We rent service equipment to restaurant chains. We want our own waiter robot: a child-sized figure with a face that takes dishes from kitchen to table on one covered tray.

1. Volume: 150 a year.
2. Works cost at most 4,500 euros each; tooling at most 60,000 euros in all.
3. Tray load 10 kg. Room for a 240 mm plate with food 110 mm high at its middle. Serving surface 650 to 850 mm above the floor.
4. At most 520 mm wide, 950 mm long, 1,350 mm high and 60 kg empty. It must turn round within a 1.2 m circle.
5. At least 0.6 m/s on hard indoor floors, and fully loaded up and down ramps of 4 degrees.
6. Eight hours on a charge, at 24 V. Our docks give 28.8 V and 5 A through two floor contacts, 24 mm apart, with tops 18 mm above the floor.
7. It follows our buried magnetic strip, 30 mm wide, and reads our floor cards.
8. It stops for people ahead. The stop button, or contact anywhere round its base, cuts the drive whatever the software does. From full speed with a full tray it stops within 0.4 m on a level dry floor, without tipping.
9. Without power it stays put on the ramp, yet one person can push it aside with at most 100 N.
10. The cover opens with one hand, under 10 N, and stays where it is left. Spills on the tray must not reach the electrics.
11. Staff enter the table from behind. The robot speaks to the guests and leaves when the dish is gone.
12. Our field staff reach batteries and boards with hand tools, leaving tray, arms and head in place.

---

## What the floor and the tray ask

I size the drive at the mass limit: 60 kg plus 10 kg of food. A 4 degree ramp pulls back with 70 × 9.81 × sin 4° = 48 N. Rolling resistance at 2% adds 14 N. On wheels of 60 mm radius that is 62 × 0.06 / 2 = 1.9 N m each.

The tray sets the balance. Its lid opens backward to 65 degrees; at 80 it would stand a few millimetres short of the visor and leave the tray no way closer to the body. The tray's middle lies 343 mm ahead of the wheel axis, while the base ends at 323. Weight must therefore sit low, and the front supports far forward.

## Choices that fix the layout

| Question | Chosen | Alternative, and why it loses |
|---|---|---|
| Where to drive | Two wheels amidships, casters at four corners | Drive wheels at the rear casters' place, 220 mm back: the tray's corners would sweep a 1.49 m circle, against 1.07 m |
| How the wheels hang | Sprung swing arms | Rigid axle: at the foot of the ramp the wheels would hang 223 × tan 2° = 7.8 mm clear |
| What carries the tray | Steel members inside the arms | A column from the base: the tray's middle lies beyond the base |
| Large covers | Vacuum-formed ABS | Injection moulding: moulds for a dozen large shells would far exceed the tooling limit |
| Energy | Two 12 V 22 Ah lead-acid batteries | Lithium: lighter but dearer, and here heavy batteries near the floor help against tipping |

## Keeping two driven wheels on the floor

The 120 mm wheels stand 380 mm apart. Each drive hangs on an arm pivoted 90 mm ahead of the axle, with its spring 65 mm behind. The spring pushes with 0.67 N/mm × 55 mm = 37 N. The lever makes that 37 × 155 / 90 = 64 N at the wheel, and the drive's own weight brings it to about 90 N. The casters carry the rest.

The wheel can fall 13.4 mm and rise 9.9 mm. The ramp's foot and crest ask 7.8 mm each way.

A 40 W motor at 3,000 rpm gives 0.127 N m. Through 25:1 at 73% efficiency the wheel gets 2.3 N m, at 120 rpm or 0.75 m/s. Starting on the ramp at 0.3 m/s² asks 2.5 N m briefly; the driver's current limit allows 4.6.

The gearhead carries no wheel load. A 15 mm axle runs in two 6202 bearings, and the wheel is dished over them, so its middle overhangs the outer bearing by only 9.5 mm. Even at 110 N the outer bearing sees 110 × 32.5 / 23 = 155 N, far below its static rating of about 3,700 N. The motor shaft slides in a keyed socket in the axle.

## Ten kilograms at arm's length

A 25 mm square sleeve is welded across the back posts. A solid 20 mm bar slides in from each side, and a 20 × 20 × 2 tube runs forward from it. Half the food and half of a tray of about 4 kg make 69 N per arm. At the tube's root that is 69 × 0.401 = 28 N m, and 28,000 / 787 = 36 MPa, well under the 235 MPa yield of S235. Two M6 bolts per arm clamp the bar's flat back to the sleeve.

The tray sits on four rubber buffers. Its deck is recessed 12 mm and its brim is sealed over the housing. Two one-way friction hinges hold 1.6 N m; a lid of about 0.8 kg asks 0.8 × 9.81 × 0.15 = 1.2.

## Stopping without the software

Power-off brakes give 2 N m at each wheel, or 2 × 2 / 0.06 = 67 N together. A hollow bumper covers two ribbon switches round the base, and on each side a spring steel strip inside it bridges their ends. The tray reaches 181 mm ahead of the bumper, where ultrasonics alone would watch, so a third ribbon switch runs round its front and sides. Its leads pass a sealed hole behind it and take two of the tray plug's nine poles. The stop button, a pressed ribbon switch or a broken lead to one drops the contactor, and by a second path the drivers' enable.

Three ultrasonic pairs look out from the belly and three from the tray's nose. A depth sensor looks out under the belly. A capacitive sensor under the deck notices when the dish leaves.

## Materials and processes at 150 a year

| Pieces | Material | Process, and what it asks of the shape |
|---|---|---|
| Bottom plate, brackets, frame plates | S235, 4 mm | Laser, bend, tap; inside bends of 4 mm |
| Swing arms | S355, 4 mm | Laser, bend to 8 mm radius, ream the bush seats in line |
| Posts, sleeve, arm members | S235 tube and bar | Saw, drill, weld in a jig |
| Bearing block | Aluminium 6061-T6 | Mill; both bores in one set-up |
| Axle | C45 | Turn, broach, grind the seats |
| Skirt, body, arms, head, trims, tray | ABS | Vacuum form, rout; draft and round edges |
| Dome, visor | Acrylic | Form, rout |
| Lugs, rings, caps | PA12 | Powder printing; no tools |
| Bumper | EPDM | Moulded; one shape serves front and back |
| Bumper strips | Spring steel, 1.5 mm | Shear; press a shallow joggle of 1.5 mm at each end |
| Face plate, tray frame, panel | Aluminium 5052 | Laser; bend where flanged |

Motors, wheels, casters, hinges, batteries, sensors, screen and face display are bought.

## Wires across moving joints

Battery and drive leads stay in the base and belly, except the pair that rises to the main switch. Motor and encoder leads are gripped in a rubber comb and then hang in free loops to the swing arms. The tray's lead runs through the left arm to a screwed plug. Face and speaker leads rise through the 30 mm neck bores. Power plugs are of another series than the 5 V ones, so they can't be swapped.

## Building it and opening it again

Casters and drives go onto the bottom plate first, then the welded frame and the electronics panel. The skirt drops over the frame before the arms block its way. Front shells, arms and head follow, then batteries and back shells. The tray comes last, built on the bench.

For service, four screws free the belly's back and expose boards, fuse and batteries. The tray comes off after one plug and four screws.

## Check against the brief

| Need | Verdict |
|---|---|
| 1, 2 Volume, cost | Not costed: parts, labour and tooling must be priced against 4,500 and 60,000 euros before release. Formed shells, printed small parts, lead-acid batteries and bought drives serve the aim |
| 3 Tray | Met: with all the food over one arm (118 N) its tube sees 118 × 401 / 787 = 60 MPa, a back post about 118 × 433 / 637 = 80 MPa, both of 235, and each arm bolt 118 × 411 / 8.3 / 2 = 2,900 N, of the 9,000 or so with which a tightened M6 of class 8.8 clamps; 135 mm under the dome for food of 110; 278 mm inside the seal for the 240 mm plate, whose foot must fit the deck's flat, 214 mm long; surface at 738 mm, between 650 and 850 |
| 4 Size, mass | Size met: 468 × 827 × 1,189 mm of 520 × 950 × 1,350, turning in 1.07 m of 1.2. Mass estimated at 50 kg, to be weighed |
| 5 Speed, ramp | Speed met: 0.75 m/s against 0.6. Ramp: 1.9 of 2.3 N m, and travel enough at foot and crest; tyre grip to be tested |
| 6 Energy, dock | 528 Wh × 80% / 8 h allows a mean of 53 W; to be tested. Contacts hang 17 mm above the floor, so they press by only 1 mm, which the tolerances of casters and floor can use up. The block must hang lower, on longer springs, as far as the ramp allows; to be tested too |
| 7 Guidance | Sensor 18 mm above the floor, card reader 20 mm; to be tested over the strip and the cards |
| 8 Stopping | The stop circuit needs no software. Sensing people ahead is to be tested. At 70 kg, 67 N gives 0.75² / (2 × 0.96) = 0.29 m plus relay time, for which the 0.4 m leaves 0.14 s. It needs friction near 0.5, and tips the robot with about 67 N × 0.4 m = 27 N m against an estimated 44; to be tested. Each side has a 6 mm gap between the ribbon switches, and up to 20 mm of each ribbon's end is dead. The strip inside the bumper spans both and presses on the live lengths: 50 N in its middle bow it by 50 × 56³ / (48 × 210,000 × 2.8) = 0.3 mm, which leaves 1.2 mm of its joggle, and the ribbons are bought to close within 0.8. Contact all round is to be tested |
| 9 Parking, pushing | The brakes hold: 1.4 of 2 N m at 70 kg; tyre grip to be tested. Pushing estimated at 90 N, to be tested. Above 44 / 90 = 0.49 m such a push tips the robot first, so pushing it aside is not met: see the first weak spot |
| 10 Cover, spills | 1.2 / 0.31 = 4 N to open, of 10 allowed. Beyond about 70 degrees the lid's weight would take it back, so its open stop stands at 65; up to there the hinges hold 1.6 N m against 1.2, and the lid stays where it is left. The deck is sealed against spills; to be tested with water |
| 11 Service at table | Rear screen, speakers and dish sensor are fitted; how they work together is to be tested |
| 12 Access | Met: four screws open the belly's back, and two nuts free the battery bar |

Weak spots, of which I accept only the last:

- With a full tray I estimate 44 N m to lift the rear casters, so about 43 N at head height tips the robot. Staff must push a dead one below 0.4 m. Sideways is no better: 46 N m lift one side. The 100 N push that the brief allows asks 100 × 1.03 = 103 N m at head height. Even with the base widened to 520 mm and ballast low down to reach 60 kg, the casters, 174 mm out when turned inward, would lift sideways at (60 × 9.81 − 2 × 90) × 0.174 = 71 N m. So besides that width and ballast it must get fixed feet near the base's edges, outside the casters and just clear of floor and ramp. At 235 mm to the side they give 60 × 9.81 × 0.235 = 138 N m; at 290 mm ahead, 70 × 9.81 × (0.29 − 0.07) = 151 with a full tray, whose weight I estimate to bring the centre of mass 70 mm ahead of the axle. Leaning onto the feet costs part of that, so a push test must confirm it. How casters, shells and feet share the base's corners, and how low the feet can hang on the ramp, has still to be worked out. So has how far the tray can move closer to the body, for which the lid's stop leaves room. The model below has none of the changes in this paragraph, and they hold up its release.
- The tray's ribbon switch cuts the drive at a touch, but from full speed the tray still travels about 0.29 m. Someone who can't step back takes much of 70 × 0.75² / 2 = 20 J. So the tray needs a deeper, softer edge, or the robot a lower speed near people; which of them, and how much, has still to be worked out. How hard it then pushes is to be tested.
- No range sensor looks sideways or back. So the controller must hold the wheels to 0.1 m/s when the robot backs or turns on the spot, a limit that isn't in the model yet. It takes the tray's corners round at 0.1 × 537 / 190 = 0.28 m/s. Whether that is slow enough is to be tested; if not, sensors must be added on those sides.
- The dome rests on its seal without pressure, so it keeps off dust, not water.

design.py (build123d, millimetres) builds the pieces and their assembly, and ends with product, the parts list, where each made piece names the folder of its shop programs. Its other words: bodies: what moves as one, the first standing still; joins: how the copies of a body hold; joints: a tree, each at 0 in the pose drawn; stops: copies that meet at the end of a range; rolls: how it runs on the floor; springs: their two ends; cables: drawn only; order: each copy with the way it comes from, and how far; show: about six seconds of the product at work; along: threaded on before the wire is fixed; carries: the load of its use; yearly: how many are made in a year; spec: the ratings, loads, sizes and flows of such a product; drives: what moves each axis; tools: tool points with their payload. Part 1 of 4:

FILE: design.py
"""Restaurant waiter robot: two driven wheels, four casters, fixed arms and one covered tray. It faces -y; its left hand is +x."""

from bisect import bisect
from functools import cache
from math import atan, cos, degrees, hypot, pi, radians, sin, sqrt, tan

from build123d import *


# ---- Formed shells
WALL = 3  # wall of every formed shell
SEAM = 0.8  # gap between two shells
DRAFT = 3
BOND = 0.1  # bond line behind trims and lugs
SEAT_PLAY = 0.25

# ---- Skirt, side trims and bumper
SKIRT_Z = 26  # lower rim above the floor
SKIRT_HALF_WIDTH, SKIRT_HALF_LENGTH, SKIRT_BOW = 224, 313, 490  # the ends are bowed to this radius
HOOD_TOP, HOOD_CROWN, SHOULDER_R = 187, 20, 24
HOOD_FULLNESS = (2.1, 2.5)  # behind and in front; 2 is an ellipse
COLLAR_TOP, COLLAR_WIDTH, COLLAR_LENGTH, COLLAR_R, EDGE_R = 200, 346, 368, 134, 8
HATCH_WIDTH, HATCH_LENGTH, HATCH_R = 292, 320, 85  # passes over frame and batteries
SLOT_Y, SLOT_Z, SLOT_WIDTH, SLOT_HEIGHT, SLOT_CUTTER = -191, 183, 58, 15, 50
SCOOP_R, SCOOP_Y, SCOOP_Z = 130, -218, 283
TRIM_X, TRIM_WALL, TRIM_ARCH_HALF, TRIM_ARCH_TOP = 197, 2.5, 232, 104
BUMPER_HEIGHT, BUMPER_THICK, BUMPER_EDGE_R = 32, 10, 7
BUMPER_WALL, BUMPER_LIP, RIBBON, RIBBON_GAP, RIBBON_HOLE = 3, 4, (14, 4), 6, 4.5  # the bumper is hollow over a ribbon switch
STRIP_T, STRIP_HEIGHT, STRIP_STEP, STRIP_BRIDGE, STRIP_LAND, STRIP_END = 1.5, 10, 1.5, 23, 28, 48  # the last three from the gap's middle: clear of the dead ends, then on the live lengths

# ---- Belly and chest: height, half width, depth in front of the seam and behind it, fullness in front of the seam and behind it
SPINE_Y = 40  # the side seams, the neck and the head's centre
BODY_ROWS = [
    (160, 163, 212, 138, 3.2, 2.4),  # run-out of the forming tool
    (200, 180, 230, 153, 3.2, 2.4),
    (240, 194, 241, 162, 3.3, 2.3),
    (300, 205, 248, 168, 3.3, 2.2),
    (370, 207, 245, 170, 3.1, 2.1),
    (440, 198, 231, 166, 2.7, 2.1),
    (510, 180, 205, 156, 2.4, 2.1),
    (570, 158, 173, 142, 2.2, 2.0),
    (620, 141, 149, 132, 2.1, 2.0),
    (680, 131, 133, 126, 2.0, 2.0),
    (740, 125, 125, 122, 2.0, 2.0),
    (790, 116, 116, 114, 2.0, 2.0),
    (840, 99, 99, 98, 2.0, 2.0),
    (888, 73, 73, 73, 2.0, 2.0),
    (920, 54, 54, 54, 2.0, 2.0),  # run-out of the forming tool
]
BODY_DRAFT = 1.5
WAIST_Z, NECK_Z = 620, 886.5
SONAR_D, SONAR_PITCH, SONAR_HOLE, SONAR_LENGTH = 16, 24, 16.2, 13
BELLY_SONAR_Z, BELLY_SONAR_X = 286, 126
PAD_Y, PAD_Z, PAD_LEAN, PAD_WIDTH, PAD_HEIGHT, PAD_R = 172, 720, 9, 144, 168, 20  # flat for the controls on the back
SCREEN_UP, SCREEN_WINDOW, SCREEN_SCREWS = 34, (100, 60), (112, 72)
BUTTON_DOWN, BUTTON_X, BUTTON_HOLE = 44, 32, 22.3  # IEC 60947-5-1 panel hole
GASKET_FREE, GASKET_T = 1.2, 1  # under the buttons, loose and squeezed
VENT_Z, VENT_PITCH, VENTS, VENT_SIZE = 470, 14, 5, (90, 6)

# ---- Arms, drawn in the plane of their outer face: u backward, v up, origin at the elbow
ELBOW = (191, 68, 707)
ARM_SPLAY, ARM_LEAN, ARM_DEPTH, ARM_EDGE_R = 3.5, 8, 40, 13  # the depth is that of one half
UPPER_ARM_FRONT, UPPER_ARM_BACK, SHOULDER_V, ELBOW_V = -34, 44, 146, -48
FOREARM_TOP, WRIST_U, WRIST_TOP, WRIST_BOTTOM = 12, -312, 9, -25
ELBOW_RING_D, ELBOW_RING_HEIGHT, ELBOW_CAP_D, ELBOW_CAP_RISE, ELBOW_BORE = 90, 13.5, 70, 4, 31
ELBOW_SCREWS = [(-11, 12), (11, 12)]
ARM_PORT_D, PILLAR_D, PILLARS = 50, 8, [(5, 110), (-45, -25.5)]
WRIST_CAP_T, WRIST_SPIGOT, WRIST_WINDOW, WRIST_SCREW, WRIST_SLOT = 3, 14, 21.4, (WRIST_U + 8, -9), 5
ARM_NOTCH = [(104, 651, 34), (104, 765, 150), (97, 817, 40), (73, 841, 30), (27, 841, 17), (27, 712, 2), (-15, 707, 12), (-16, 657, 10), (30, 651, 100)]  # y, z, radius: the chest's opening round an arm

# ---- Head, drawn about its centre
HEAD_Z, HEAD_R = 1029, 160
FACE_TILT, VISOR_EDGE, LOBE_R, LOBE_BLEND = 21, 35, 75, 32  # the visor's edge lies this far ahead of the centre
EAR_HOLE_R, EAR_RING_R, EAR_CAP_D, EAR_RIM_X, EAR_CAP_RISE, EAR_BORE = 41, 57, 86, 158, 13, 38
EAR_FLANGE_X, EAR_SCREW_R, SPEAKER_D, SPEAKER_HOLE = 135, 30, 40, 24
CAP_LIP, CAP_BARB, CAP_SLIT, RING_FLOOR = 6, 0.5, 1.2, 2  # the caps' catches, and the slit that lets the sound out
FINGER_T, FINGER_ARC = 1.5, 36  # of the caps' catches
FACE_N, FACE_R, MASK_R, MASK_T = 30, 150, 152.5, 1.5  # the face plate's front lies this far ahead of the centre
DOT, DOTS, DISPLAY_V, DISPLAY_T, LIT_T = 4.75, 32, -7, 10, 0.5  # the dot-matrix display: pitch, and dots each way
DISPLAY_SIZE, DISPLAY_SCREWS, FACE_WINDOW, FACE_WINDOW_V = DOT * DOTS, 130, (70, 44), -26
EYE_COLUMN, EYE_ROW, SMILE_ROW = 8, 12, -5  # in dots from the display's middle: an eye's axis, its top, and the smile's top
EYE_DOTS = [(0, 2), (1, 3), (2, 4), *[(3, 4)] * 4, (0, 1, 3, 4), *[(0, 2, 3, 4)] * 2, (0, 4), (0, 3), (0, 2)]  # row by row: the runs that are lit, from the axis outward
SMILE_DOTS = [(10, 12), (8, 11), (6, 9), (4, 7), (2, 5), (0, 3)]
VISOR_LUG_R, VISOR_LUG_ANGLES = 139, (45, 135, 215, 325)

# ---- Tray and dome
TRAY_Y, TRAY_TOP, TRAY_WIDTH, TRAY_LENGTH, TRAY_R = -343, 750, 446, 314, 46
TRAY_DEPTH, NOSE_DEPTH, NOSE_BACK, RAMP_RUN, RAMP_R = 29, 70, -78, 42, 18
TRAY_SONAR_DROP = 52
DECK_RIM, DECK_SLOPE, DECK_RECESS, DECK_INSET = 24, 26, 12, 0.2
WINDOW_SIZE, WINDOW_Y = (80, 26), 45
SEAL_T, SEAL_INSET, SEAL_WIDTH = 4, 10, 8  # the flange stands out over the seal, for the fingertips
DOME_WIDTH, DOME_LENGTH, DOME_R, DOME_Y = 418, 292, 36, 2  # at the foot of its wall
DOME_DRAFT, DOME_WALL_HEIGHT, DOME_RISE, DOME_CURVE = 17, 42, 122, 116
FLANGE_INSET = 5
HINGE_X, HINGE_WIDTH, LEAF_HEIGHT, LEAF_T, LEAF_UP = 83, 52, 36, 4, 24
HINGE_SCREWS, HINGE_FOOT_DROP, BACKING_T = (38, 20), 12, 5
HINGE_Y, HINGE_Z, KNUCKLE_R, LID_OPEN = -185, 771.5, 6.5, 65  # from about 70 degrees the lid would fall back
TRAY_FRAME_HALF, TRAY_FRAME_FRONT = 182, -122
BUFFER_YS, BUFFER_D, BUFFER_H, BUFFER_STUD, BUFFER_INSERT, BUFFER_ACCESS = (-270, -360), 20, 15, 12, 7, 11
DECK_PAD_XS, DECK_PAD_YS, DECK_PAD_D = (118, 40), (85, -10, -92), 22  # the last row stands over the nose
TRAY_CABLE_X, TRAY_SOCKET_X, TRAY_SOCKET_HOLE = 146, 120, 16.2  # GX16 panel socket
TRAY_SOCKET_BACK, TRAY_SOCKET_FLANGE, TRAY_PLUG_LENGTH = 11, 2, 34
TRAY_RIBBON_DROP, TRAY_RIBBON_END = 12, 100  # the tray's ribbon switch: its middle under the top, and the back ends of its sides
DRAIN_X, DRAIN_Y, DRAIN_D = 100, -115, 6
DISH_SCREWS, DISH_EAR, DISH_HEIGHT = 56, 2.5, 7.5

# ---- Sheet metal
PLATE_T, SHEET_T, PANEL_T, BOARD_T, BEND_R = 4, 3, 3, 1.6, 4  # no tapped plate is thinner than its screw
CLEAR = {2.5: 2.9, 3: 3.4, 4: 4.5, 5: 5.5, 6: 6.6}  # clearance holes
CLINCH_HOLE = {4: 5.4, 6: 8.7}
WELD_NUT_HOLE = 7  # takes the spigot of a DIN 929 M5 weld nut
STANDOFF_HOLE, INSERT_HOLE, PILOT = 4.2, 5, 2.3  # for M3 standoffs, M4 inserts and 2.9 tapping screws
DOWEL_D, DOWEL_LENGTH, DOWEL_CLEAR = 5, 10, 5.1  # ISO 2338 m6, pressed into a reamed hole
SIDES = (1, -1)  # left, right

# ---- Chassis
FLOOR = SKIRT_Z + PLATE_T  # top of the bottom plate
CASTER_X, CASTER_YS = 168, (-226, 220)  # as far into the skirt's corners as they can swivel
CASTER_HEIGHT, CASTER_WHEEL_D, CASTER_TRAIL = 68, 50, 20
CASTER_HOLES, CASTER_PLATE_T, CASTER_ROOM = (38, 38), 2.5, 96
BRIDGE_REACH, BRIDGE_WIDTH, BRIDGE_FOOT, BRIDGE_HOLE_REACH, BRIDGE_HOLE_PITCH = 50, 56, 22, 70, 30  # from the caster's axis
SKIRT_BLOCK_X, SKIRT_BLOCK_Y = 207, 130
GUIDE_Y, GUIDE_SIZE, READER_Y, READER_SIZE = -162, (160, 25, 12), 142, (90, 40, 10)
CARRIER_SCREWS, SENSOR_SCREWS = 190, 60
CHARGE_Y, CHARGE_SIZE, CHARGE_SCREWS = 268, (50, 30), 70

# ---- Drives, with x from the middle of the robot
WHEEL_D, WHEEL_WIDTH, TRACK, WHEEL_WEB = 120, 30, 380, (7, 15)  # the wheel is dished over its bearings
AXLE_Z = WHEEL_D / 2
MOTOR_X, GEARHEAD, GEARHEAD_LENGTH, GEARHEAD_UP, GEARHEAD_HOLES = 130, 70, 42, 15, 58  # 3GN25K gearhead: four plain holes on a square of 58, the shaft 15 off centre
MOTOR_D, MOTOR_LENGTH, MOTOR_FLANGE, BRAKE_D, BRAKE_LENGTH, ENCODER_D, ENCODER_LENGTH = 60, 62, 6, 58, 16, 44, 8
SPIGOT_D, SPIGOT_LENGTH, SHAFT_D, SHAFT_LENGTH, SHAFT_KEYWAY = 30, 3, 10, 32, 25
BLOCK_X = MOTOR_X + PLATE_T
BLOCK_FLANGE, BLOCK_LENGTH, BLOCK_D, CAP_PCD, CAP_THREAD, LEAD_IN = 8, 52, 50, 42.5, 8, 0.5
BEARING_BORE, BEARING_D, BEARING_WIDTH = 15, 35, 11  # 6202-2RS
SPACER_D, SPACER_BORE, SPACER_LENGTH, BEVEL = 20, 15.2, 12, 0.3
BEARING_SEAT = 2 * BEARING_WIDTH + SPACER_LENGTH
HUB_X = BLOCK_X + BLOCK_LENGTH
BEARING_X = HUB_X - BEARING_SEAT
HUB_LENGTH, SOCKET_D, SOCKET_LENGTH, SOCKET_DEPTH = 21, 21, 16, 27
AXLE_X = BEARING_X - SOCKET_LENGTH
AXLE_LENGTH = HUB_X + HUB_LENGTH - 0.5 - AXLE_X
SEAT_D, WHEEL_SEAT_D, END_THREAD = 15.01, 14.98, 13  # ground: m5 for the bearings, f6 for the wheel
KEY, KEY_LENGTH, KEY_DEPTH, KEY_X = 5, 14, 3, HUB_X + 11  # DIN 6885 A 5 x 5 x 14
MOTOR_KEY, MOTOR_KEY_LENGTH, MOTOR_KEY_DEPTH, SOCKET_KEYWAY, SOCKET_KEYWAY_R = 4, 12, 2.5, 13, 6.8  # the 3GN shaft is sold with a key 4 x 4
PIVOT_Y, PIVOT_X, PIVOT_SPAN, PIVOT_D, PIVOT_BORE = -90, 110, 48, 12, 8.1  # the bore is that of sleeve and ears, for an M8 bolt
SWING_FOOT, SWING_NECK, SWING_NECK_FOOT = -23, 50, -19
SWING_BEND_R = 8  # S355 takes a wider bend than the S235 pieces
BUSH_D, BUSH_PRESS, BUSH_LENGTH, BUSH_FLANGE, BUSH_FLANGE_D = 14, 0.04, 7, 1, 20  # ISO 3547 flanged bush in a reamed H7 hole
PIVOT_GAP, PIVOT_SLEEVE_D = PIVOT_SPAN + 2 * BUSH_FLANGE + 0.6, 11.96  # the sleeve is clamped between the bracket's ears
BRACKET_Y, BRACKET_LENGTH, BRACKET_HOLES, BRACKET_DOWELS = -102, 58, (24, 40), 46
SPRING_X, SPRING_Y, SPRING_OUTER, SPRING_WIRE, SPRING_COILS, SPRING_FITTED, SPRING_FREE = 157, 65, 22, 1.7, 15, 60, 115
POST_SHANK_D, POST_GUIDE_D, POST_HEAD_D, POST_HEAD, POST_THREAD, POST_SLOT = 9, 17, 26, 4, 12, (14, 12.5)
DROOP_STOP_D, DROOP_STOP_H, BUMP_STOP_H, STOP_BORE = 22, 5, 3, 8.7
DROOP = degrees(atan((AXLE_Z - FLOOR - DROOP_STOP_H) / (SPRING_Y - PIVOT_Y + DROOP_STOP_D / 2)))  # 13.4 at the wheel; the foot of a 5 degree ramp asks 9.7
BUMP = 6.3  # 10 at the wheel
POST_SHANK = round(AXLE_Z - FLOOR + PLATE_T + (SPRING_Y - PIVOT_Y + POST_GUIDE_D / 2) * tan(radians(BUMP)) + BUMP_STOP_H, 1)
POST_LENGTH = AXLE_Z + PLATE_T + SPRING_FITTED - FLOOR

# ---- Upright frame and arm members
TUBE, POST_WALL, ARM_WALL, SLEEVE, NECK_D = 20, 1.5, 2, 25, 40
POST_X, FRONT_POST_Y, BACK_POST_Y, POST_TOP, FOOT_SCREW_X = 45, -54, 90, 724, 73
SHELF_TOP, WAIST_TOP, NECK_PLATE_TOP, NECK_TOP = 139, 590, 849, 933
NECK_SCREWS, NECK_DOWELS, NECK_BORE = (52, 72), 72, 30
SLEEVE_Y, ARM_Y = BACK_POST_Y - (TUBE + SLEEVE) / 2, BACK_POST_Y - TUBE - ARM_WALL  # the bolts draw the stubs against the back of the sleeve
ARM_Z = TRAY_TOP - TRAY_DEPTH - BUFFER_H - TUBE / 2
ARM_X, ARM_END_Y, SLEEVE_HALF, ARM_BOLT_XS = 165, -378, 80, (68, 22)
SLEEVE_R, STOP_PIN_D = 4, 6  # the corners of EN 10219 tube, R2 inside; its weld bead faces forward, where the stubs leave 1 free
STUB_START, STUB_TURNED, STUB_CORNERS_D, STUB_LEAD_IN = STOP_PIN_D / 2, 82, 26, 4
BATTERY, BATTERY_X, BATTERY_PLAY, BATTERY_POLE, POLE_D, POLE_HEIGHT = (77, 181, 167), 95, 1.5, (22, 72), 12, 5
CUSHION, CUSHION_T = 14, 2  # foam takes up the play on each side: the case is sold to +-2
BOOT_D, BOOT_BORE, BOOT_HEIGHT, POLE_FUSE_HEIGHT, BATTERY_LEAD = 18, 11.6, 12, 20, 3.5
BAR_WIDTH, ROD_LENGTH, FOAM_T, FOAM_SQUEEZED, MAT_T = 36, 200, 3, 2.1, 3
BATTERY_Z = SHELF_TOP + MAT_T  # the mats lift the cases clear of the lips' bends
BAR_Z = BATTERY_Z + BATTERY[2] + FOAM_SQUEEZED
COMB_Y, COMB_SIZE, COMB_T, MOTOR_LEAD, ENCODER_LEAD = 134, (72, 36), 3, (26, 5), (15, 3)  # the leads' x and diameter
COMB_BACK = COMB_Y + 8
COLLAR_SCREW_Y, COLLAR_SCREW_Z, STAY_X, STAY_YS, DEPTH_SCREWS, DEPTH_SCREW_Y = -25, 186, 186, (-30, 38), 50, -168
LUG_HALF, LUG_FOOT, LUG_INSERT_Y, LUG_SCREW_Y = 24, 5, 14, 4
LUGS = {  # foot's height, top, inner edge, upright's face, screw's x, heights of the back shells' screws
    "foot": (COLLAR_TOP, 232, 147, 168, 157, (219,)),
    "waist": (WAIST_TOP, 646, 102, 123, 112, (606, 634)),
    "neck": (NECK_PLATE_TOP, 876, 46, 66, 56, (864,)),
}

# ---- Electronics panel, seen from behind with u to the right and v up
PANEL_Z, PANEL_SIZE, PANEL_BOLTS_V, PANEL_STANDOFF, PANEL_SLOT = 435, (190, 276), 126, 10, (66, 18)
CONTROLLER, CONTROLLER_V, DRIVER, DRIVER_U, DRIVER_V, BOARD_MARGIN = (160, 90), 62, (56, 72), 65, -24, 4.5
CONTROLLER_PLUGS = {
    "power": (-58, 37), "tray": (-41, 37), "screen": (-22, 37), "face": (-5, 37), "front bumper": (13, 37), "back bumper": (24, 37), "stop": (38, 37), "coil": (58, 37),
    "left driver": (-62, -37), "left encoder": (-45, -37), "voice": (-29, -37), "sonar": (-10, -37),
    "bus": (11, -37), "radio": (28, -37), "right encoder": (45, -37), "right driver": (62, -37),
}
DRIVER_PLUGS = {"power": (10, -29), "motor": (0, 28), "signal": (-10, -29)}
MODULES = {  # u, v, turn
    "Voice module": (-17, -46, 90), "Radio module": (17, -46, 90), "Fuse holder": (-70, -98, 90),
    "Charge diode": (-44, -90, 90), "Terminal block": (0, -98, 0), "Contactor": (74, -98, 90),
}
MODULE_SCREWS, MODULE_EAR, WELD_NUT = 44, 3, 4
VH_PITCH, LOOP_R = 3.96, 42  # of the JST VH power plugs; of the cables' loops behind the swing arms


# ======== Features that many pieces share

UP = (Align.CENTER, Align.CENTER, Align.MIN)
DOWN = (Align.CENTER, Align.CENTER, Align.MAX)
FLIP = Rot(180, 0, 0)
FAR = 1500


def facing(point, way):
    """A place whose z axis points that way."""
    return Plane(point, z_dir=way).location


def across(side, x, y=0, z=AXLE_Z):
    """A place on the left (1) or right (-1) whose z axis points outward and whose y axis points up."""
    return Plane((side * x, y, z), x_dir=(0, side, 0), z_dir=(side, 0, 0)).location


def grid(width, height=0, x=0, y=0, z=0):
    """The corners of a rectangle, or the ends of a line."""
    return [Pos(x + i * width / 2, y + j * height / 2, z) for j in ((-1, 1) if height else (0,)) for i in ((-1, 1) if width else (0,))]


def ring(diameter, count, start=0, z=0):
    return [Rot(0, 0, start + 360 * k / count) * Pos(diameter / 2, 0, z) for k in range(count)]


def rounded(corners):
    """A polygon through corners (x, y, radius)."""
    with BuildSketch() as outline:
        Polygon(*[c[:2] for c in corners], align=None)
        for x, y, radius in corners:
            if radius:
                fillet(outline.vertices().sort_by_distance((x, y))[0], radius)
    return outline.sketch


def holes(places, diameter, depth=PLATE_T + 1, above=PLATE_T + 1):
    """Holes along the z axes of the places."""
    with Locations(*[at * Pos(0, 0, above) for at in places]):
        Cylinder(diameter / 2, depth + above, align=DOWN, mode=Mode.SUBTRACT)


def crop(x=(-FAR, FAR), y=(-FAR, FAR), z=(-FAR, FAR)):
    """Keeps what lies between these bounds."""
    with Locations((x[0], y[0], z[0])):
        Box(x[1] - x[0], y[1] - y[0], z[1] - z[0], align=Align.MIN, mode=Mode.INTERSECT)


def flange(edge, width, angle, length, thick, corner=0, radius=BEND_R):
    """Bends a flange up (or down) from an edge of the sheet's underside, whose y axis points out of the sheet. Gives the place where its flat begins."""
    pivot = thick + radius if angle > 0 else -radius
    axis = Axis((0, 0, pivot), (1 if angle > 0 else -1, 0, 0))
    add(edge * Solid.revolve(Face.make_rect(width, thick, Plane.XZ.shift_origin((0, 0, thick / 2))), abs(angle), axis))
    flat = edge * Pos(0, 0, pivot) * Rot(angle, 0, 0) * Pos(0, 0, -pivot)
    extrude(flat * rounded([(-width / 2, 0, 0), (width / 2, 0, 0), (width / 2, length, corner), (-width / 2, length, corner)]), thick)
    return flat


def turned(profile):
    """A round piece about z, from its outline (radius, z)."""
    with BuildPart() as piece:
        with BuildSketch(Plane.XZ):
            Polygon(*profile, align=None)
        revolve(axis=Axis.Z)
    return piece.part


def sleeve(outside, bore, length):
    return turned([(bore / 2, 0), (outside / 2, 0), (outside / 2, length), (bore / 2, length)])


def square_tube(size, wall, length, corner=0):
    with BuildPart() as tube:
        with BuildSketch() as section:
            Rectangle(size, size)
            Rectangle(size - 2 * wall, size - 2 * wall, mode=Mode.SUBTRACT)
            if corner:
                fillet(section.face().outer_wire().vertices(), corner)
                fillet(section.face().inner_wires()[0].vertices(), corner - wall)
        extrude(amount=length)
    return tube.part


def mirrored(part, plane=Plane.YZ):
    with BuildPart() as other:
        add(part)
        mirror(about=plane, mode=Mode.REPLACE)
    return other.part


# ======== Outer forms. An inset gives the same form that far inside, for the walls and the forming tools.

def blend(rows, s):
    """The row at s, on smooth curves through all rows."""
    k = min(max(bisect([r[0] for r in rows], s) - 1, 0), len(rows) - 2)
    before, a, b, after = rows[max(k - 1, 0)], rows[k], rows[k + 1], rows[min(k + 2, len(rows) - 1)]
    h = b[0] - a[0]
    t = (s - a[0]) / h
    return [(1 + 2 * t) * (1 - t) ** 2 * p + t * t * (3 - 2 * t) * q
            + h * t * (1 - t) ** 2 * (q - o) / (b[0] - before[0]) + h * t * t * (t - 1) * (r - p) / (after[0] - a[0])
            for o, p, q, r in zip(before, a, b, after)][1:]


def arch(half, high, fullness, lean):
    """Points of an arch whose drafted legs run on a little below its foot; each of its halves has its fullness."""
    points = []
    for k in range(-1, 26):
        c, s = cos(k * pi / 24), sin(k * pi / 24)
        power = fullness[c < 0]
        size = (abs(c) ** power + max(s, 0) ** power) ** (-1 / power)
        points.append(Vector(size * c * (half - size * s * high * tan(radians(lean))), size * s * high))
    return points


def lofted(outline, stations, plane, inset):
    """A smooth solid through the arches outline(s), which stand on the plane at the offsets s."""
    sections = []
    for s in stations:
        here, before, after, points = outline(s), outline(s - 1), outline(s + 1), []
        for k, p in enumerate(here):
            along = (here[min(k + 1, len(here) - 1)] - here[max(k - 1, 0)]).normalized()
            out = Vector(along.Y, -along.X)
            points.append(plane.offset(s).from_local_coords(p - out * inset * hypot(1, (after[k] - before[k]).dot(out) / 2)))
        sections.append(Wire([Edge.make_spline(points, parameters=list(range(len(points)))), Edge.make_line(points[-1], points[0])]))
    return Solid.make_loft(sections)


def hood_arch(x):
    half = SKIRT_HALF_LENGTH - SKIRT_BOW + sqrt(SKIRT_BOW ** 2 - x ** 2)
    return arch(half, HOOD_TOP - SKIRT_Z - HOOD_CROWN * (x / SKIRT_HALF_WIDTH) ** 2, HOOD_FULLNESS, DRAFT)


def skirt_side(side, inset=0):
    """The skirt's drafted side wall; the plane's normal points out."""
    out = Vector(side * cos(radians(DRAFT)), 0, sin(radians(DRAFT)))
    return Plane(Vector(side * SKIRT_HALF_WIDTH, 0, SKIRT_Z) - out * inset, x_dir=(0, side, 0), z_dir=out)


@cache
def hood_form(inset):
    with BuildPart() as hood:
        add(lofted(hood_arch, range(-240, 241, 60), Plane((0, 0, SKIRT_Z), x_dir=(0, 1, 0), z_dir=(1, 0, 0)), inset))
        for side in (1, -1):
            split(bisect_by=skirt_side(side, inset), keep=Keep.BOTTOM)
        fillet([e for e in hood.edges() if e.center().Z > HOOD_TOP / 2], SHOULDER_R - inset)
    return hood.part


def drafted_block(plane, width, length, corner, depth, inset, lean=DRAFT):
    """A rounded block whose flat top lies in the plane; it widens downward, and its top edge is rounded."""
    grow = depth * tan(radians(lean)) - inset / cos(radians(lean))
    with BuildPart() as block:
        with BuildSketch(Plane.XY.offset(-depth)):
            RectangleRounded(width + 2 * grow, length + 2 * grow, corner + grow)
        extrude(amount=depth - inset, taper=lean)
        fillet(block.faces().sort_by(Axis.Z)[-1].edges(), EDGE_R - inset)
    return plane.location * block.part


@cache
def skirt_form(inset):
    with BuildPart() as skirt:
        add(hood_form(inset))
        with Locations((0, SCOOP_Y, SCOOP_Z)):
            Sphere(SCOOP_R + inset, rotation=(0, 90, 0), mode=Mode.SUBTRACT)
        add(drafted_block(Plane.XY.offset(COLLAR_TOP), COLLAR_WIDTH, COLLAR_LENGTH, COLLAR_R, 70, inset))
    return skirt.part


def body_arch(z, way):
    half, front, back, front_fullness, back_fullness = blend(BODY_ROWS, z)
    return arch(half, front, [front_fullness] * 2, BODY_DRAFT) if way < 0 else arch(half, back, [back_fullness] * 2, BODY_DRAFT)


@cache
def body_form(way, inset):
    """The front (-1) or back (1) of belly and chest, about the spine."""
    return lofted(lambda z: body_arch(z, way), range(BODY_ROWS[0][0], BODY_ROWS[-1][0] + 1, 20), Plane((0, 0, 0), x_dir=(way, 0, 0), z_dir=(0, 0, 1)), inset)


PAD = Plane((0, PAD_Y - SPINE_Y, PAD_Z), x_dir=(-1, 0, 0), z_dir=(0, cos(radians(PAD_LEAN)), sin(radians(PAD_LEAN))))


@cache
def back_form(inset):
    with BuildPart() as back:
        add(body_form(1, inset))
        add(drafted_block(PAD, PAD_WIDTH, PAD_HEIGHT, PAD_R, 85, inset, PAD_LEAN + 2 * DRAFT))
    return back.part


@cache
def on_body(way, x, z, y=None):
    """A place on the outside of the body, about the spine, with its z axis out of the shell: at x, or on the side of x at y."""
    line = Axis((x, 0, z), (0, way, 0)) if y is None else Axis((0, y, z), (x, 0, 0))
    skin = max(body_form(way, 0).faces(), key=lambda f: f.area)
    point, out = max(skin.find_intersection_points(line), key=lambda hit: (hit[0] - line.position).dot(line.direction))
    return Plane(point, x_dir=Vector(0, 0, 1).cross(out), z_dir=out).location


def arm_outline(grow=0, past=0):
    """The side view of an arm; it may run on past the wrist."""
    rise = (WRIST_BOTTOM - ELBOW_V) / (UPPER_ARM_BACK - WRIST_U)
    with BuildSketch() as outline:
        add(rounded([(UPPER_ARM_BACK, ELBOW_V, 44), (UPPER_ARM_BACK, SHOULDER_V, 42), (UPPER_ARM_FRONT, SHOULDER_V, 20), (UPPER_ARM_FRONT, FOREARM_TOP, 6),
                     (WRIST_U - past, WRIST_TOP, 0), (WRIST_U - past, WRIST_BOTTOM + rise * past, 0)]))
        if grow:
            offset(amount=grow, kind=Kind.INTERSECTION)
    return outline.sketch


@cache
def arm_form(inset):
    """One half of an arm: it stands on its seam, and its flat face is on top."""
    with BuildPart() as half:
        with BuildSketch(Plane.XY.offset(-10)):
            add(arm_outline(-inset / cos(radians(DRAFT)), past=20))
        extrude(amount=ARM_DEPTH + 10 - inset)
        draft(half.faces().filter_by(Plane.XY, reverse=True), Plane.XY.offset(ARM_DEPTH), DRAFT)
        fillet([e for e in half.faces().sort_by(Axis.Z)[-1].edges() if e.center().X > WRIST_U], ARM_EDGE_R - inset)
    return half.part


def arm_plane(side):
    """The seam of the left (1) or right (-1) arm, with z outward. On the right, u runs forward."""
    out = Vector(side, tan(radians(ARM_SPLAY)), tan(radians(ARM_LEAN))).normalized()
    along = Vector(-tan(radians(ARM_SPLAY)), side, 0)
    return Plane(Vector(side * ELBOW[0], *ELBOW[1:]) - out * ARM_DEPTH, x_dir=along, z_dir=out)


FACE = Plane((0, 0, 0), x_dir=(1, 0, 0), z_dir=(0, -cos(radians(FACE_TILT)), sin(radians(FACE_TILT))))
EAR = Plane((0, 0, 0), x_dir=FACE.z_dir, z_dir=(-1, 0, 0))  # x toward the face, y up the face


def visor_line(grow):
    """What the white shell covers, seen along the ears: x toward the face."""
    with BuildSketch() as white:
        with Locations((VISOR_EDGE + grow, 0)):
            Rectangle(3 * HEAD_R, 3 * HEAD_R, align=(Align.MAX, Align.CENTER))
        Circle(LOBE_R + grow)
        fillet([v for v in white.vertices() if abs(v.X - VISOR_EDGE - grow) < 0.01 and abs(v.Y) < HEAD_R], LOBE_BLEND - grow)
    return white.sketch


@cache
def tray_form(inset):
    """The tray's housing, about the middle of its top; it runs on above the rim."""
    above = 10
    grow = above * tan(radians(DRAFT)) - inset / cos(radians(DRAFT))
    ramp = atan((NOSE_DEPTH - TRAY_DEPTH) / RAMP_RUN)
    back = NOSE_BACK - inset * tan(ramp / 2)
    with BuildPart() as tray:
        with BuildSketch(Plane.XY.offset(-above)):
            RectangleRounded(TRAY_WIDTH + 2 * grow, TRAY_LENGTH + 2 * grow, TRAY_R + grow)
        extrude(amount=above + NOSE_DEPTH + 5, taper=DRAFT)
        mirror(about=Plane.XY, mode=Mode.REPLACE)
        with BuildSketch(Plane.YZ) as side:
            foot, head = (back, inset - NOSE_DEPTH), (back + RAMP_RUN, inset - TRAY_DEPTH)
            Polygon((-TRAY_LENGTH, foot[1]), foot, head, (TRAY_LENGTH, head[1]), (TRAY_LENGTH, 2 * above), (-TRAY_LENGTH, 2 * above), align=None)
            fillet(side.vertices().sort_by_distance(foot)[0], RAMP_R - inset)
            fillet(side.vertices().sort_by_distance(head)[0], RAMP_R + inset)
        extrude(amount=TRAY_WIDTH, both=True, mode=Mode.INTERSECT)
        walls = [f for f in tray.faces() if abs(f.normal_at().Z) < 0.1]
        fillet([e for f in walls for e in f.edges() if e.bounding_box().max.Z < 0], EDGE_R - inset)
    return tray.part


@cache
def deck_form(inset):
    """All that lies under the deck's top, about the middle of the tray's top."""
    slant = atan(DECK_RECESS / DECK_SLOPE)
    rim = DECK_RIM - inset * tan(slant / 2)
    with BuildPart() as deck:
        with BuildSketch(Plane.XY.offset(-DECK_RECESS - 12)):
            RectangleRounded(TRAY_WIDTH + 20, TRAY_LENGTH + 20, TRAY_R)
        extrude(amount=DECK_RECESS + 12 - inset, taper=DRAFT)
        for step, drop in ((rim, 0), (rim + DECK_SLOPE, DECK_RECESS)):
            with BuildSketch(Plane.XY.offset(-inset - drop)):
                RectangleRounded(TRAY_WIDTH - 2 * step, TRAY_LENGTH - 2 * step, TRAY_R + DECK_RIM - step)
        loft(ruled=True, mode=Mode.SUBTRACT)
    return deck.part


@cache
def dome_form(inset):
    """The dome, about the middle of its flange's underside: a straight wall, then a quarter ellipse to a small flat top."""
    lean = radians(DOME_DRAFT)
    start = atan(tan(lean) * (DOME_RISE - DOME_WALL_HEIGHT) / DOME_CURVE)
    run, rise = DOME_CURVE / cos(start), (DOME_RISE - DOME_WALL_HEIGHT) / (1 - sin(start))
    rings = [(0, 0, lean), (DOME_WALL_HEIGHT * tan(lean), DOME_WALL_HEIGHT, lean)]
    for k in range(1, 11):
        a = start + (radians(86) - start) * k / 10
        rings.append((rings[1][0] + run * (cos(start) - cos(a)), DOME_WALL_HEIGHT + rise * (sin(a) - sin(start)), atan(run * tan(a) / rise)))
    with BuildPart() as dome:
        for part in ([(-3 * tan(lean), -3, lean), rings[1]], rings[1:]):
            for step, height, slope in part:
                with BuildSketch(Plane.XY.offset(height - inset * sin(slope))):
                    shrink = step + inset * cos(slope)
                    RectangleRounded(DOME_WIDTH - 2 * shrink, DOME_LENGTH - 2 * shrink, DOME_R - step / 6 - inset * cos(slope))
            loft()
    return dome.part


def base_outline(grow):
    """The plan of the skirt's rim."""
    with BuildSketch() as plan:
        Rectangle(2 * (SKIRT_HALF_WIDTH + grow), 2 * SKIRT_BOW)
        for way in (1, -1):
            with Locations((0, way * (SKIRT_HALF_LENGTH - SKIRT_BOW))):
                Circle(SKIRT_BOW + grow, mode=Mode.INTERSECT)
        fillet(plan.vertices(), SHOULDER_R + grow)
    return plan.sketch


# ======== Where things lie

BODY = Pos(0, SPINE_Y)
HEAD = Pos(0, SPINE_Y, HEAD_Z)
FACE_AT = HEAD * FACE.location
TRAY = Pos(0, TRAY_Y, TRAY_TOP)
DOME = TRAY * Pos(0, DOME_Y, SEAL_T)
PANEL = Plane((0, BACK_POST_Y + TUBE / 2 + WELD_NUT, PANEL_Z), x_dir=(-1, 0, 0), z_dir=(0, 1, 0)).location
ARMS = [arm_plane(side).location for side in SIDES]
EARS = [HEAD * Plane((0, 0, 0), x_dir=FACE.y_dir, z_dir=(side, 0, 0)).location for side in SIDES]

CASTERS = [at for y in CASTER_YS for at in grid(2 * CASTER_X, y=y)]
CORNERS = [at * Rot(0, 0, turn) for at, turn in zip(CASTERS, (180, -90, 90, 0))]  # +x and +y point into the skirt's corner
CASTER_SCREWS = [at * hole for at in CASTERS for hole in grid(*CASTER_HOLES)]
BRIDGE_HOLES = grid(BRIDGE_HOLE_PITCH, y=-BRIDGE_HOLE_REACH) + grid(0, BRIDGE_HOLE_PITCH, x=-BRIDGE_HOLE_REACH)
BRIDGE_SCREWS = [at * hole for at in CORNERS for hole in BRIDGE_HOLES]
BRACKETS = [Pos(side * PIVOT_X, BRACKET_Y) for side in SIDES]
BRACKET_SCREWS = [at * hole for at in BRACKETS for hole in grid(*BRACKET_HOLES)]
BRACKET_PINS = [at * hole for at in BRACKETS for hole in grid(0, BRACKET_DOWELS)]  # they set the wheels' toe
SPRINGS = [Pos(side * SPRING_X, SPRING_Y) for side in SIDES]
SKIRT_BLOCKS = [Pos(side * SKIRT_BLOCK_X, way * SKIRT_BLOCK_Y) * Rot(0, 0, 90 - 90 * side) for side in SIDES for way in (-1, 1)]
CARRIERS = [Pos(0, GUIDE_Y), Pos(0, READER_Y)]
POSTS = [Pos(side * POST_X, y) for y in (FRONT_POST_Y, BACK_POST_Y) for side in SIDES]
FRAME_SCREWS = [hole for y in (FRONT_POST_Y, BACK_POST_Y) for hole in grid(2 * FOOT_SCREW_X, 0, y=y)]
STAY_SCREWS = [Pos(side * STAY_X, y) for side in SIDES for y in STAY_YS]
MOTOR_SCREWS = grid(GEARHEAD_HOLES, GEARHEAD_HOLES, y=GEARHEAD_UP)
CAP_SCREWS = ring(CAP_PCD, 3, 30)
COLLAR_SCREWS = [facing((side * (COLLAR_WIDTH / 2 + (COLLAR_TOP - COLLAR_SCREW_Z) * tan(radians(DRAFT))), COLLAR_SCREW_Y, COLLAR_SCREW_Z), skirt_side(side).z_dir) for side in SIDES]
BUTTONS = [PAD.location * Pos(way * BUTTON_X, -BUTTON_DOWN) for way in (1, -1)]  # stop button, main switch
SCREEN = PAD.location * Pos(0, SCREEN_UP)
PANEL_BOLTS = grid(2 * POST_X, 2 * PANEL_BOLTS_V)
CONTROLLER_AT, DRIVERS_AT = Pos(0, CONTROLLER_V), [Pos(-side * DRIVER_U, DRIVER_V) for side in SIDES]
MODULES_AT = {name: Pos(u, v) * Rot(0, 0, turn) for name, (u, v, turn) in MODULES.items()}
MODULE_HOLES = [at * hole for at in MODULES_AT.values() for hole in grid(MODULE_SCREWS)]
BATTERIES = [Pos(side * BATTERY_X, 0, BATTERY_Z) * Rot(0, 0, 90 - 90 * side) for side in SIDES]
POLE_X, POLE_Y, POLE_Z = BATTERY_X + BATTERY_POLE[0], BATTERY_POLE[1], BATTERY_Z + BATTERY[2]
CUSHIONS = [  # on the shelf's lips, on the front posts, in the bar's ends
    *[facing((side * (BATTERY_X + 6), end * (BATTERY[1] / 2 + BATTERY_PLAY), SHELF_TOP + BEND_R + 10), (0, -end, 0)) for side in SIDES for end in (-1, 1)],
    *[facing((side * (POST_X + TUBE / 2), FRONT_POST_Y, BATTERY_Z + BATTERY[2] / 2), (side, 0, 0)) for side in SIDES],
    *[facing((side * (BATTERY_X + BATTERY[0] / 2 + BATTERY_PLAY), 0, BAR_Z - BEND_R - 8), (-side, 0, 0)) for side in SIDES],
]
BACK_POLES = [Pos(side * POLE_X, POLE_Y, POLE_Z) for side in SIDES]  # plus, minus; a lead leaves along +y
FRONT_POLES = [Pos(side * POLE_X, -POLE_Y, POLE_Z) * Rot(0, 0, 90 * side) for side in SIDES]  # the series link
BUFFERS = [Pos(side * ARM_X, y) for side in SIDES for y in BUFFER_YS]
DECK_PADS = [Pos(side * x, y) for x in DECK_PAD_XS for y in DECK_PAD_YS for side in SIDES]  # the first four are screwed down
VISOR_LUGS = [Rot(0, 0, angle) for angle in VISOR_LUG_ANGLES]
TRAY_FLOOR = WALL - TRAY_DEPTH  # inside the housing, from the tray's top
DISH_SENSOR = Pos(0, WINDOW_Y)


def board_holes(size):
    return grid(size[0] - 2 * BOARD_MARGIN, size[1] - 2 * BOARD_MARGIN)


BOARD_STANDOFFS = [CONTROLLER_AT * hole for hole in board_holes(CONTROLLER)] + [at * hole for at in DRIVERS_AT for hole in board_holes(DRIVER)]
DISPLAY_AT = Pos(0, DISPLAY_V, FACE_N)  # about the face
DISPLAY_HOLES = grid(DISPLAY_SCREWS, DISPLAY_SCREWS)


def lug_screws(name):
    return [Pos(side * LUGS[name][4], SPINE_Y + LUG_SCREW_Y) for side in SIDES]


def back_screws(low=0, high=FAR):
    """The screws of the back shells between two heights, about the spine."""
    return [on_body(1, side, z, LUG_INSERT_Y) for lug in LUGS.values() for side in SIDES for z in lug[5] if low < z < high]


def belly_sonars():
    return [on_body(-1, x, BELLY_SONAR_Z) for x in (0, BELLY_SONAR_X, -BELLY_SONAR_X)]


def tray_sonars():
    """In the middle of the front and on both front corners."""
    drawn_in = TRAY_SONAR_DROP * tan(radians(DRAFT))
    corner = sqrt((TRAY_R - drawn_in) ** 2 - (SONAR_PITCH / 2) ** 2)
    return [Pos(0, drawn_in - TRAY_LENGTH / 2, -TRAY_SONAR_DROP) * Rot(90, 0, 0)] + [
        Pos(side * (TRAY_WIDTH / 2 - TRAY_R), TRAY_R - TRAY_LENGTH / 2, -TRAY_SONAR_DROP) * Rot(0, 0, 45 * side) * Rot(90, 0, 0) * Pos(0, 0, corner) for side in SIDES]


def sonar_cans(places):
    return [at * can for at in places for can in grid(SONAR_PITCH)]


def sloping_back(y, z, lean):
    """A place on a back wall: z axis out of it, y axis up it."""
    return Plane((0, y, z), x_dir=(-1, 0, 0), z_dir=(0, cos(radians(lean)), sin(radians(lean)))).location


TRAY_BACK = sloping_back(TRAY_LENGTH / 2, 0, -DRAFT) * Pos(0, -HINGE_FOOT_DROP)  # about the tray
DOME_BACK = sloping_back(DOME_LENGTH / 2, 0, DOME_DRAFT) * Pos(0, LEAF_UP)  # about the dome
HINGES = grid(2 * HINGE_X)
HINGE_AXIS = Pos(0, HINGE_Y, HINGE_Z)
HINGE_FOOT_SCREWS = [TRAY_BACK * at * hole for at in HINGES for hole in grid(HINGE_SCREWS[0])]
HINGE_LEAF_SCREWS = [DOME_BACK * at * hole for at in HINGES for hole in grid(*HINGE_SCREWS)]
TRAY_SOCKET = facing((TRAY_SOCKET_X, NOSE_BACK + RAMP_RUN / 2, -(NOSE_DEPTH + TRAY_DEPTH) / 2), (0, NOSE_DEPTH - TRAY_DEPTH, -RAMP_RUN))  # about the tray
RIBBON_LEADS = [Rot(0, 0, turn) * Pos(0, BUMPER_HEIGHT / 2 * tan(radians(DRAFT)) - SKIRT_HALF_LENGTH, SKIRT_Z + BUMPER_HEIGHT / 2) * Rot(90, 0, 0) for turn in (0, 180)]
TRAY_RIBBON_LEAD = Pos(TRAY_SOCKET_X - 4, TRAY_RIBBON_DROP * tan(radians(DRAFT)) - TRAY_LENGTH / 2, -TRAY_RIBBON_DROP) * Rot(90, 0, 0)  # about the tray


# ======== Chassis

@cache
def make_bottom_plate():
    """The edges of its outline and windows are broken by BEVEL on both faces before it is coated."""
    with BuildPart() as plate:
        with BuildSketch() as plan:
            add(base_outline(-WALL - 2))
            window = [(69, -44, 5), (110, -44, 20), (170, -66, 20), (210, -66, 5), (210, 66, 5), (170, 66, 5), (170, 44, 5), (69, 44, 5)]  # wheel and gearhead
            for side in SIDES:
                add(rounded([(side * x, y, r) for x, y, r in window[::side]]), mode=Mode.SUBTRACT)
            with Locations(*[at * Pos(CASTER_ROOM / 2, CASTER_ROOM / 2) for at in CORNERS]):
                RectangleRounded(2 * CASTER_ROOM, 2 * CASTER_ROOM, CASTER_ROOM / 2, mode=Mode.SUBTRACT)
            fillet([v for v in plan.face().outer_wire().vertices()
                    if abs(abs(v.X) - CASTER_X + CASTER_ROOM / 2) < 0.01 and abs(v.Y) > CASTER_YS[1] + 20 or abs(v.X) > CASTER_X + 20], 6)
            for y, size in ((GUIDE_Y, GUIDE_SIZE), (READER_Y, READER_SIZE), (CHARGE_Y, CHARGE_SIZE)):
                with Locations((0, y)):
                    RectangleRounded(size[0] + 6, size[1] + 6, 4, mode=Mode.SUBTRACT)
        extrude(amount=PLATE_T)
        holes([at * hole for at in CARRIERS for hole in grid(CARRIER_SCREWS)] + grid(CHARGE_SCREWS, y=CHARGE_Y), 4)
        holes(BRIDGE_SCREWS + BRACKET_SCREWS + FRAME_SCREWS, CLEAR[6])
        holes(BRACKET_PINS, DOWEL_D)
        holes(SPRINGS, CLEAR[5])
        holes(SKIRT_BLOCKS, CLEAR[4])
    return plate.part


@cache
def make_caster_bridge():
    """Reaches over a notched corner of the bottom plate, on two legs at a right angle."""
    top, half, leg = BRIDGE_REACH - BEND_R, BRIDGE_WIDTH / 2, CASTER_HEIGHT - FLOOR - PLATE_T - 2 * BEND_R
    with BuildPart() as bridge:
        with BuildSketch():
            add(rounded([(half, half, 9), (-top, half, 0), (-top, -half, 0), (-half, -half, 10), (-half, -top, 0), (half, -top, 0)]))
        extrude(amount=PLATE_T)
        for turn in (90, 180):
            down = flange(Rot(0, 0, turn) * Pos(0, top), BRIDGE_WIDTH, -90, leg, PLATE_T)
            flange(down * Pos(0, leg), BRIDGE_WIDTH, 90, BRIDGE_FOOT, PLATE_T, corner=5)
        holes(grid(*CASTER_HOLES) + [Pos(0, 0, FLOOR - CASTER_HEIGHT) * at for at in BRIDGE_HOLES], CLINCH_HOLE[6])
    return bridge.part


@cache
def make_caster_plate():
    with BuildPart() as plate:
        with BuildSketch(Plane.XY.offset(CASTER_HEIGHT)):
            RectangleRounded(CASTER_HOLES[0] + 16, CASTER_HOLES[1] + 16, 6)
        extrude(amount=-CASTER_PLATE_T)
        holes(grid(*CASTER_HOLES, z=CASTER_HEIGHT), CLEAR[6])
        add(turned([(0, 66), (19, 66), (19, 60), (6, 60), (6, 56), (9, 56), (9, 54), (0, 54)]))  # ball race and king pin
    return plate.part


@cache
def make_caster_fork():
    with BuildPart() as fork:
        with BuildSketch(Plane.YZ):
            add(rounded([(CASTER_TRAIL - 6, 17, 5), (CASTER_TRAIL + 8, 17, 6), (CASTER_TRAIL + 8, 34, 10), (17, 59.95, 0), (-17, 59.95, 0), (-17, 52, 4)]))
        extrude(amount=13.5, both=True)
        with Locations((0, 0, 56.05)):
            Box(21, 80, 50, align=DOWN, mode=Mode.SUBTRACT)
        holes([Pos(0, 0, 58)], 12.1)
        with Locations((0, CASTER_TRAIL, CASTER_WHEEL_D / 2)):
            Cylinder(4, 27, rotation=(0, 90, 0))
    return fork.part


@cache
def make_caster_wheel():
    with BuildPart() as wheel:
        Cylinder(CASTER_WHEEL_D / 2, 18)
        fillet(wheel.edges().filter_by(GeomType.CIRCLE), 3)
        Cylinder(8, 20.8)
        Cylinder(4.03, 22, mode=Mode.SUBTRACT)
    return wheel.part


@cache
def make_sensor_carrier():
    with BuildPart() as carrier:
        with BuildSketch():
            RectangleRounded(CARRIER_SCREWS + 20, 36, 6)
            SlotOverall(30, 12, mode=Mode.SUBTRACT)  # cables
        extrude(amount=SHEET_T)
        holes(grid(CARRIER_SCREWS) + grid(SENSOR_SCREWS), CLEAR[4])
    return carrier.part


def floor_sensor(size):
    with BuildPart() as sensor:
        with BuildSketch():
            RectangleRounded(size[0], size[1], 3)
        extrude(amount=-size[2])
        holes(grid(SENSOR_SCREWS), 4, depth=8)
        Box(22, 8, 6, align=UP)  # sockets of the bus, in and on
    return sensor.part


@cache
def make_guide_sensor():
    return floor_sensor(GUIDE_SIZE)


@cache
def make_card_reader():
    return floor_sensor(READER_SIZE)


@cache
def make_charging_block():
    with BuildPart() as block:
        Box(CHARGE_SCREWS + 14, CHARGE_SIZE[1], SHEET_T, align=UP)
        Box(*CHARGE_SIZE, 10, align=DOWN)
        with Locations(*grid(24, z=-10)):
            Box(16, 24, 3, align=DOWN)  # sprung contacts
        with Locations(*grid(24, z=SHEET_T)):
            Cylinder(4, 6, align=UP)  # terminals
        holes(grid(CHARGE_SCREWS), CLEAR[4])
    return block.part


# ======== Drives

@cache
def make_pivot_bracket():
    base, ear = PIVOT_GAP - 2 * BEND_R, AXLE_Z - FLOOR - PLATE_T - BEND_R
    with BuildPart() as bracket:
        Box(base, BRACKET_LENGTH, PLATE_T, align=UP)
        for turn in (-90, 90):
            flange(Rot(0, 0, turn) * Pos(0, base / 2), BRACKET_LENGTH, 90, ear + 14, PLATE_T, corner=12)
        holes([across(1, 0, PIVOT_Y - BRACKET_Y, AXLE_Z - FLOOR)], PIVOT_BORE, depth=PIVOT_GAP, above=PIVOT_GAP)
        holes(grid(*BRACKET_HOLES), CLINCH_HOLE[6])
        holes(grid(0, BRACKET_DOWELS), DOWEL_CLEAR)
    return bracket.part


@cache
def make_left_swing_arm():
    """About the axle: x backward, y up, z outward. The wheel overhangs it: a knock of 570 N twists the neck to 0.5 of the yield of S355."""
    nose, tab, seat, neck = PIVOT_Y - 12, 32, PLATE_T + SWING_BEND_R, SWING_NECK_FOOT + SWING_NECK
    web = PIVOT_SPAN - 2 * (PLATE_T + SWING_BEND_R)
    with BuildPart() as arm:
        with BuildSketch():
            add(rounded([(nose, SWING_NECK_FOOT, 0), (-54, SWING_NECK_FOOT, 10), (-37, SWING_FOOT, 10), (37, SWING_FOOT, 6), (41, seat, 4), (SPRING_Y + tab / 2, seat, 0),
                         (SPRING_Y + tab / 2, 30, 6), (37, 52, 10), (-37, 52, 6), (-54, neck, 10), (nose, neck, 0)]))
        extrude(amount=PLATE_T)
        front = flange(Pos(nose, neck - SWING_NECK / 2) * Rot(0, 0, 90), SWING_NECK, -90, web, PLATE_T, radius=SWING_BEND_R)
        flange(front * Pos(0, web), SWING_NECK, -90, 26, PLATE_T, corner=10, radius=SWING_BEND_R)
        shelf = flange(Pos(SPRING_Y, seat) * Rot(0, 0, 180), tab, 90, 29, PLATE_T, corner=8, radius=SWING_BEND_R)
        with BuildSketch(Plane(shelf * Pos(-1, SPRING_X - BLOCK_X - SWING_BEND_R))):
            SlotOverall(*POST_SLOT)  # the post wanders backward in it as the arm swings
        extrude(amount=PLATE_T, mode=Mode.SUBTRACT)
        holes([Pos(PIVOT_Y, 0)], BUSH_D, depth=PIVOT_SPAN)
        holes([Pos()], SPIGOT_D + 0.6)  # the gearhead floats until its shaft has centred it in the axle
        holes(MOTOR_SCREWS, CLEAR[5])
    return arm.part


@cache
def make_right_swing_arm():
    return mirrored(make_left_swing_arm())


@cache
def make_pivot_bush():
    r, end = (BUSH_D + BUSH_PRESS) / 2, BUSH_FLANGE - BUSH_LENGTH
    return turned([(PIVOT_D / 2, BUSH_FLANGE), (BUSH_FLANGE_D / 2, BUSH_FLANGE), (BUSH_FLANGE_D / 2, 0), (r, 0), (r, end), (PIVOT_D / 2, end)])


def bevelled_sleeve(outside, bore, length, bevel=BEVEL):
    with BuildPart() as piece:
        add(sleeve(outside, bore, length))
        chamfer(piece.edges().filter_by(GeomType.CIRCLE).group_by(SortBy.RADIUS)[-1], bevel)
    return piece.part


@cache
def make_pivot_sleeve():
    """The bushes turn on it. The bolt's 6.3 kN press its ends on the ears with 125 MPa."""
    return bevelled_sleeve(PIVOT_SLEEVE_D, PIVOT_BORE, PIVOT_GAP)


POST_PROFILE = [  # radius, z from the bottom plate
    (POST_SHANK_D / 2 - 0.4, 0), (POST_SHANK_D / 2, 0.4), (POST_SHANK_D / 2, POST_SHANK), (POST_GUIDE_D / 2 - 0.5, POST_SHANK), (POST_GUIDE_D / 2, POST_SHANK + 0.5),
    (POST_GUIDE_D / 2, POST_LENGTH), (POST_HEAD_D / 2, POST_LENGTH), (POST_HEAD_D / 2, POST_LENGTH + POST_HEAD)]


@cache
def make_spring_post():
    with BuildPart() as post:
        add(turned([(0, 0), *POST_PROFILE, (0, POST_LENGTH + POST_HEAD)]))
        holes([FLIP], 5, depth=POST_THREAD)
    return post.part


@cache
def make_wheel_spring():
    return sleeve(SPRING_OUTER, SPRING_OUTER - 2 * SPRING_WIRE, SPRING_FITTED)

@cache
def make_droop_stop():
    return sleeve(DROOP_STOP_D, STOP_BORE, DROOP_STOP_H)


@cache
def make_bump_stop():
    return sleeve(POST_GUIDE_D, STOP_BORE, BUMP_STOP_H)


@cache
def make_gearmotor():
    """The gearhead's face lies at z = 0; motor, brake and encoder lie behind it."""
    with BuildPart() as motor:
        with BuildSketch():
            with Locations((0, GEARHEAD_UP)):
                RectangleRounded(GEARHEAD, GEARHEAD, 5)
        extrude(amount=-GEARHEAD_LENGTH - MOTOR_FLANGE)
        with Locations((0, GEARHEAD_UP, -GEARHEAD_LENGTH)):
            Cylinder(MOTOR_D / 2, MOTOR_LENGTH, align=DOWN)
            Cylinder(BRAKE_D / 2, MOTOR_LENGTH + BRAKE_LENGTH, align=DOWN)
            Cylinder(ENCODER_D / 2, MOTOR_LENGTH + BRAKE_LENGTH + ENCODER_LENGTH, align=DOWN)
        Cylinder(SPIGOT_D / 2 - 0.05, SPIGOT_LENGTH, align=UP)
        holes([Pos()], SHAFT_D + 0.06, depth=14, above=SPIGOT_LENGTH)
        holes([Pos()], SHAFT_D + 4.06, depth=14, above=-9.95)
        holes(MOTOR_SCREWS, CLEAR[5], depth=GEARHEAD_LENGTH + MOTOR_FLANGE)
    return motor.part


KEY_ON_SHAFT = (Align.MIN, Align.CENTER, Align.MIN)


@cache
def make_motor_shaft():
    with BuildPart() as shaft:
        add(turned([(0, -13.95), (7, -13.95), (7, -10), (SHAFT_D / 2 - 0.01, -10), (SHAFT_D / 2 - 0.01, SHAFT_LENGTH - 0.5), (SHAFT_D / 2 - 0.5, SHAFT_LENGTH), (0, SHAFT_LENGTH)]))
        with Locations((SHAFT_D / 2 - MOTOR_KEY_DEPTH, 0, SHAFT_LENGTH - SHAFT_KEYWAY)):
            Box(MOTOR_KEY, MOTOR_KEY, SHAFT_KEYWAY, align=KEY_ON_SHAFT, mode=Mode.SUBTRACT)
    return shaft.part


@cache
def make_motor_key():
    with BuildPart() as key:
        with Locations((SHAFT_D / 2 - MOTOR_KEY_DEPTH, 0, 0)):
            Box(MOTOR_KEY, MOTOR_KEY - 0.02, MOTOR_KEY_LENGTH, align=KEY_ON_SHAFT)
    return key.part


def block_outline():
    top = GEARHEAD_UP + GEARHEAD / 2
    return rounded([(-GEARHEAD / 2, -BLOCK_D / 2 - 1, 5), (GEARHEAD / 2, -BLOCK_D / 2 - 1, 5), (GEARHEAD / 2, top, 5), (-GEARHEAD / 2, top, 5)])


@cache
def make_bearing_block():
    with BuildPart() as block:
        extrude(block_outline(), BLOCK_FLANGE)
        Cylinder(BLOCK_D / 2, BLOCK_LENGTH, align=UP)
        mouth = Pos(0, 0, BLOCK_LENGTH)
        holes([mouth], SPIGOT_D, depth=BLOCK_LENGTH)
        holes([mouth], BEARING_D, depth=BEARING_SEAT)  # H7
        with Locations(mouth):
            Cone(BEARING_D / 2, BEARING_D / 2 + LEAD_IN, LEAD_IN, align=DOWN, mode=Mode.SUBTRACT)
        holes([mouth * at for at in CAP_SCREWS], 3, depth=CAP_THREAD)
        holes(MOTOR_SCREWS, CLEAR[5], above=BLOCK_FLANGE)
    return block.part


@cache
def make_bearing_cap():
    with BuildPart() as cap:
        add(sleeve(BLOCK_D + 2, SPIGOT_D + 1, SHEET_T))
        holes(CAP_SCREWS, CLEAR[3])
    return cap.part


@cache
def make_bearing_inner_ring():
    return sleeve(21.4, BEARING_BORE, BEARING_WIDTH)


@cache
def make_bearing_outer_ring():
    return sleeve(BEARING_D, 21.5, BEARING_WIDTH)


@cache
def make_bearing_spacer():
    return bevelled_sleeve(SPACER_D, SPACER_BORE, SPACER_LENGTH)


AXLE_PROFILE = [  # radius, z from the motor's end
    (SOCKET_D / 2 - 0.5, 0), (SOCKET_D / 2, 0.5), (SOCKET_D / 2, SOCKET_LENGTH), (SEAT_D / 2, SOCKET_LENGTH), (SEAT_D / 2, HUB_X - AXLE_X - 0.5),
    (WHEEL_SEAT_D / 2, HUB_X - AXLE_X), (WHEEL_SEAT_D / 2, AXLE_LENGTH - 0.8), (WHEEL_SEAT_D / 2 - 0.8, AXLE_LENGTH)]
KEYSEAT = Plane((0, WHEEL_SEAT_D / 2 - KEY_DEPTH, KEY_X - AXLE_X), x_dir=(0, 0, 1), z_dir=(0, 1, 0))
CHIP_HOLE = Pos(SOCKET_D / 2, 0, SOCKET_KEYWAY) * Rot(0, 90, 0)  # the socket's keyway runs out in it
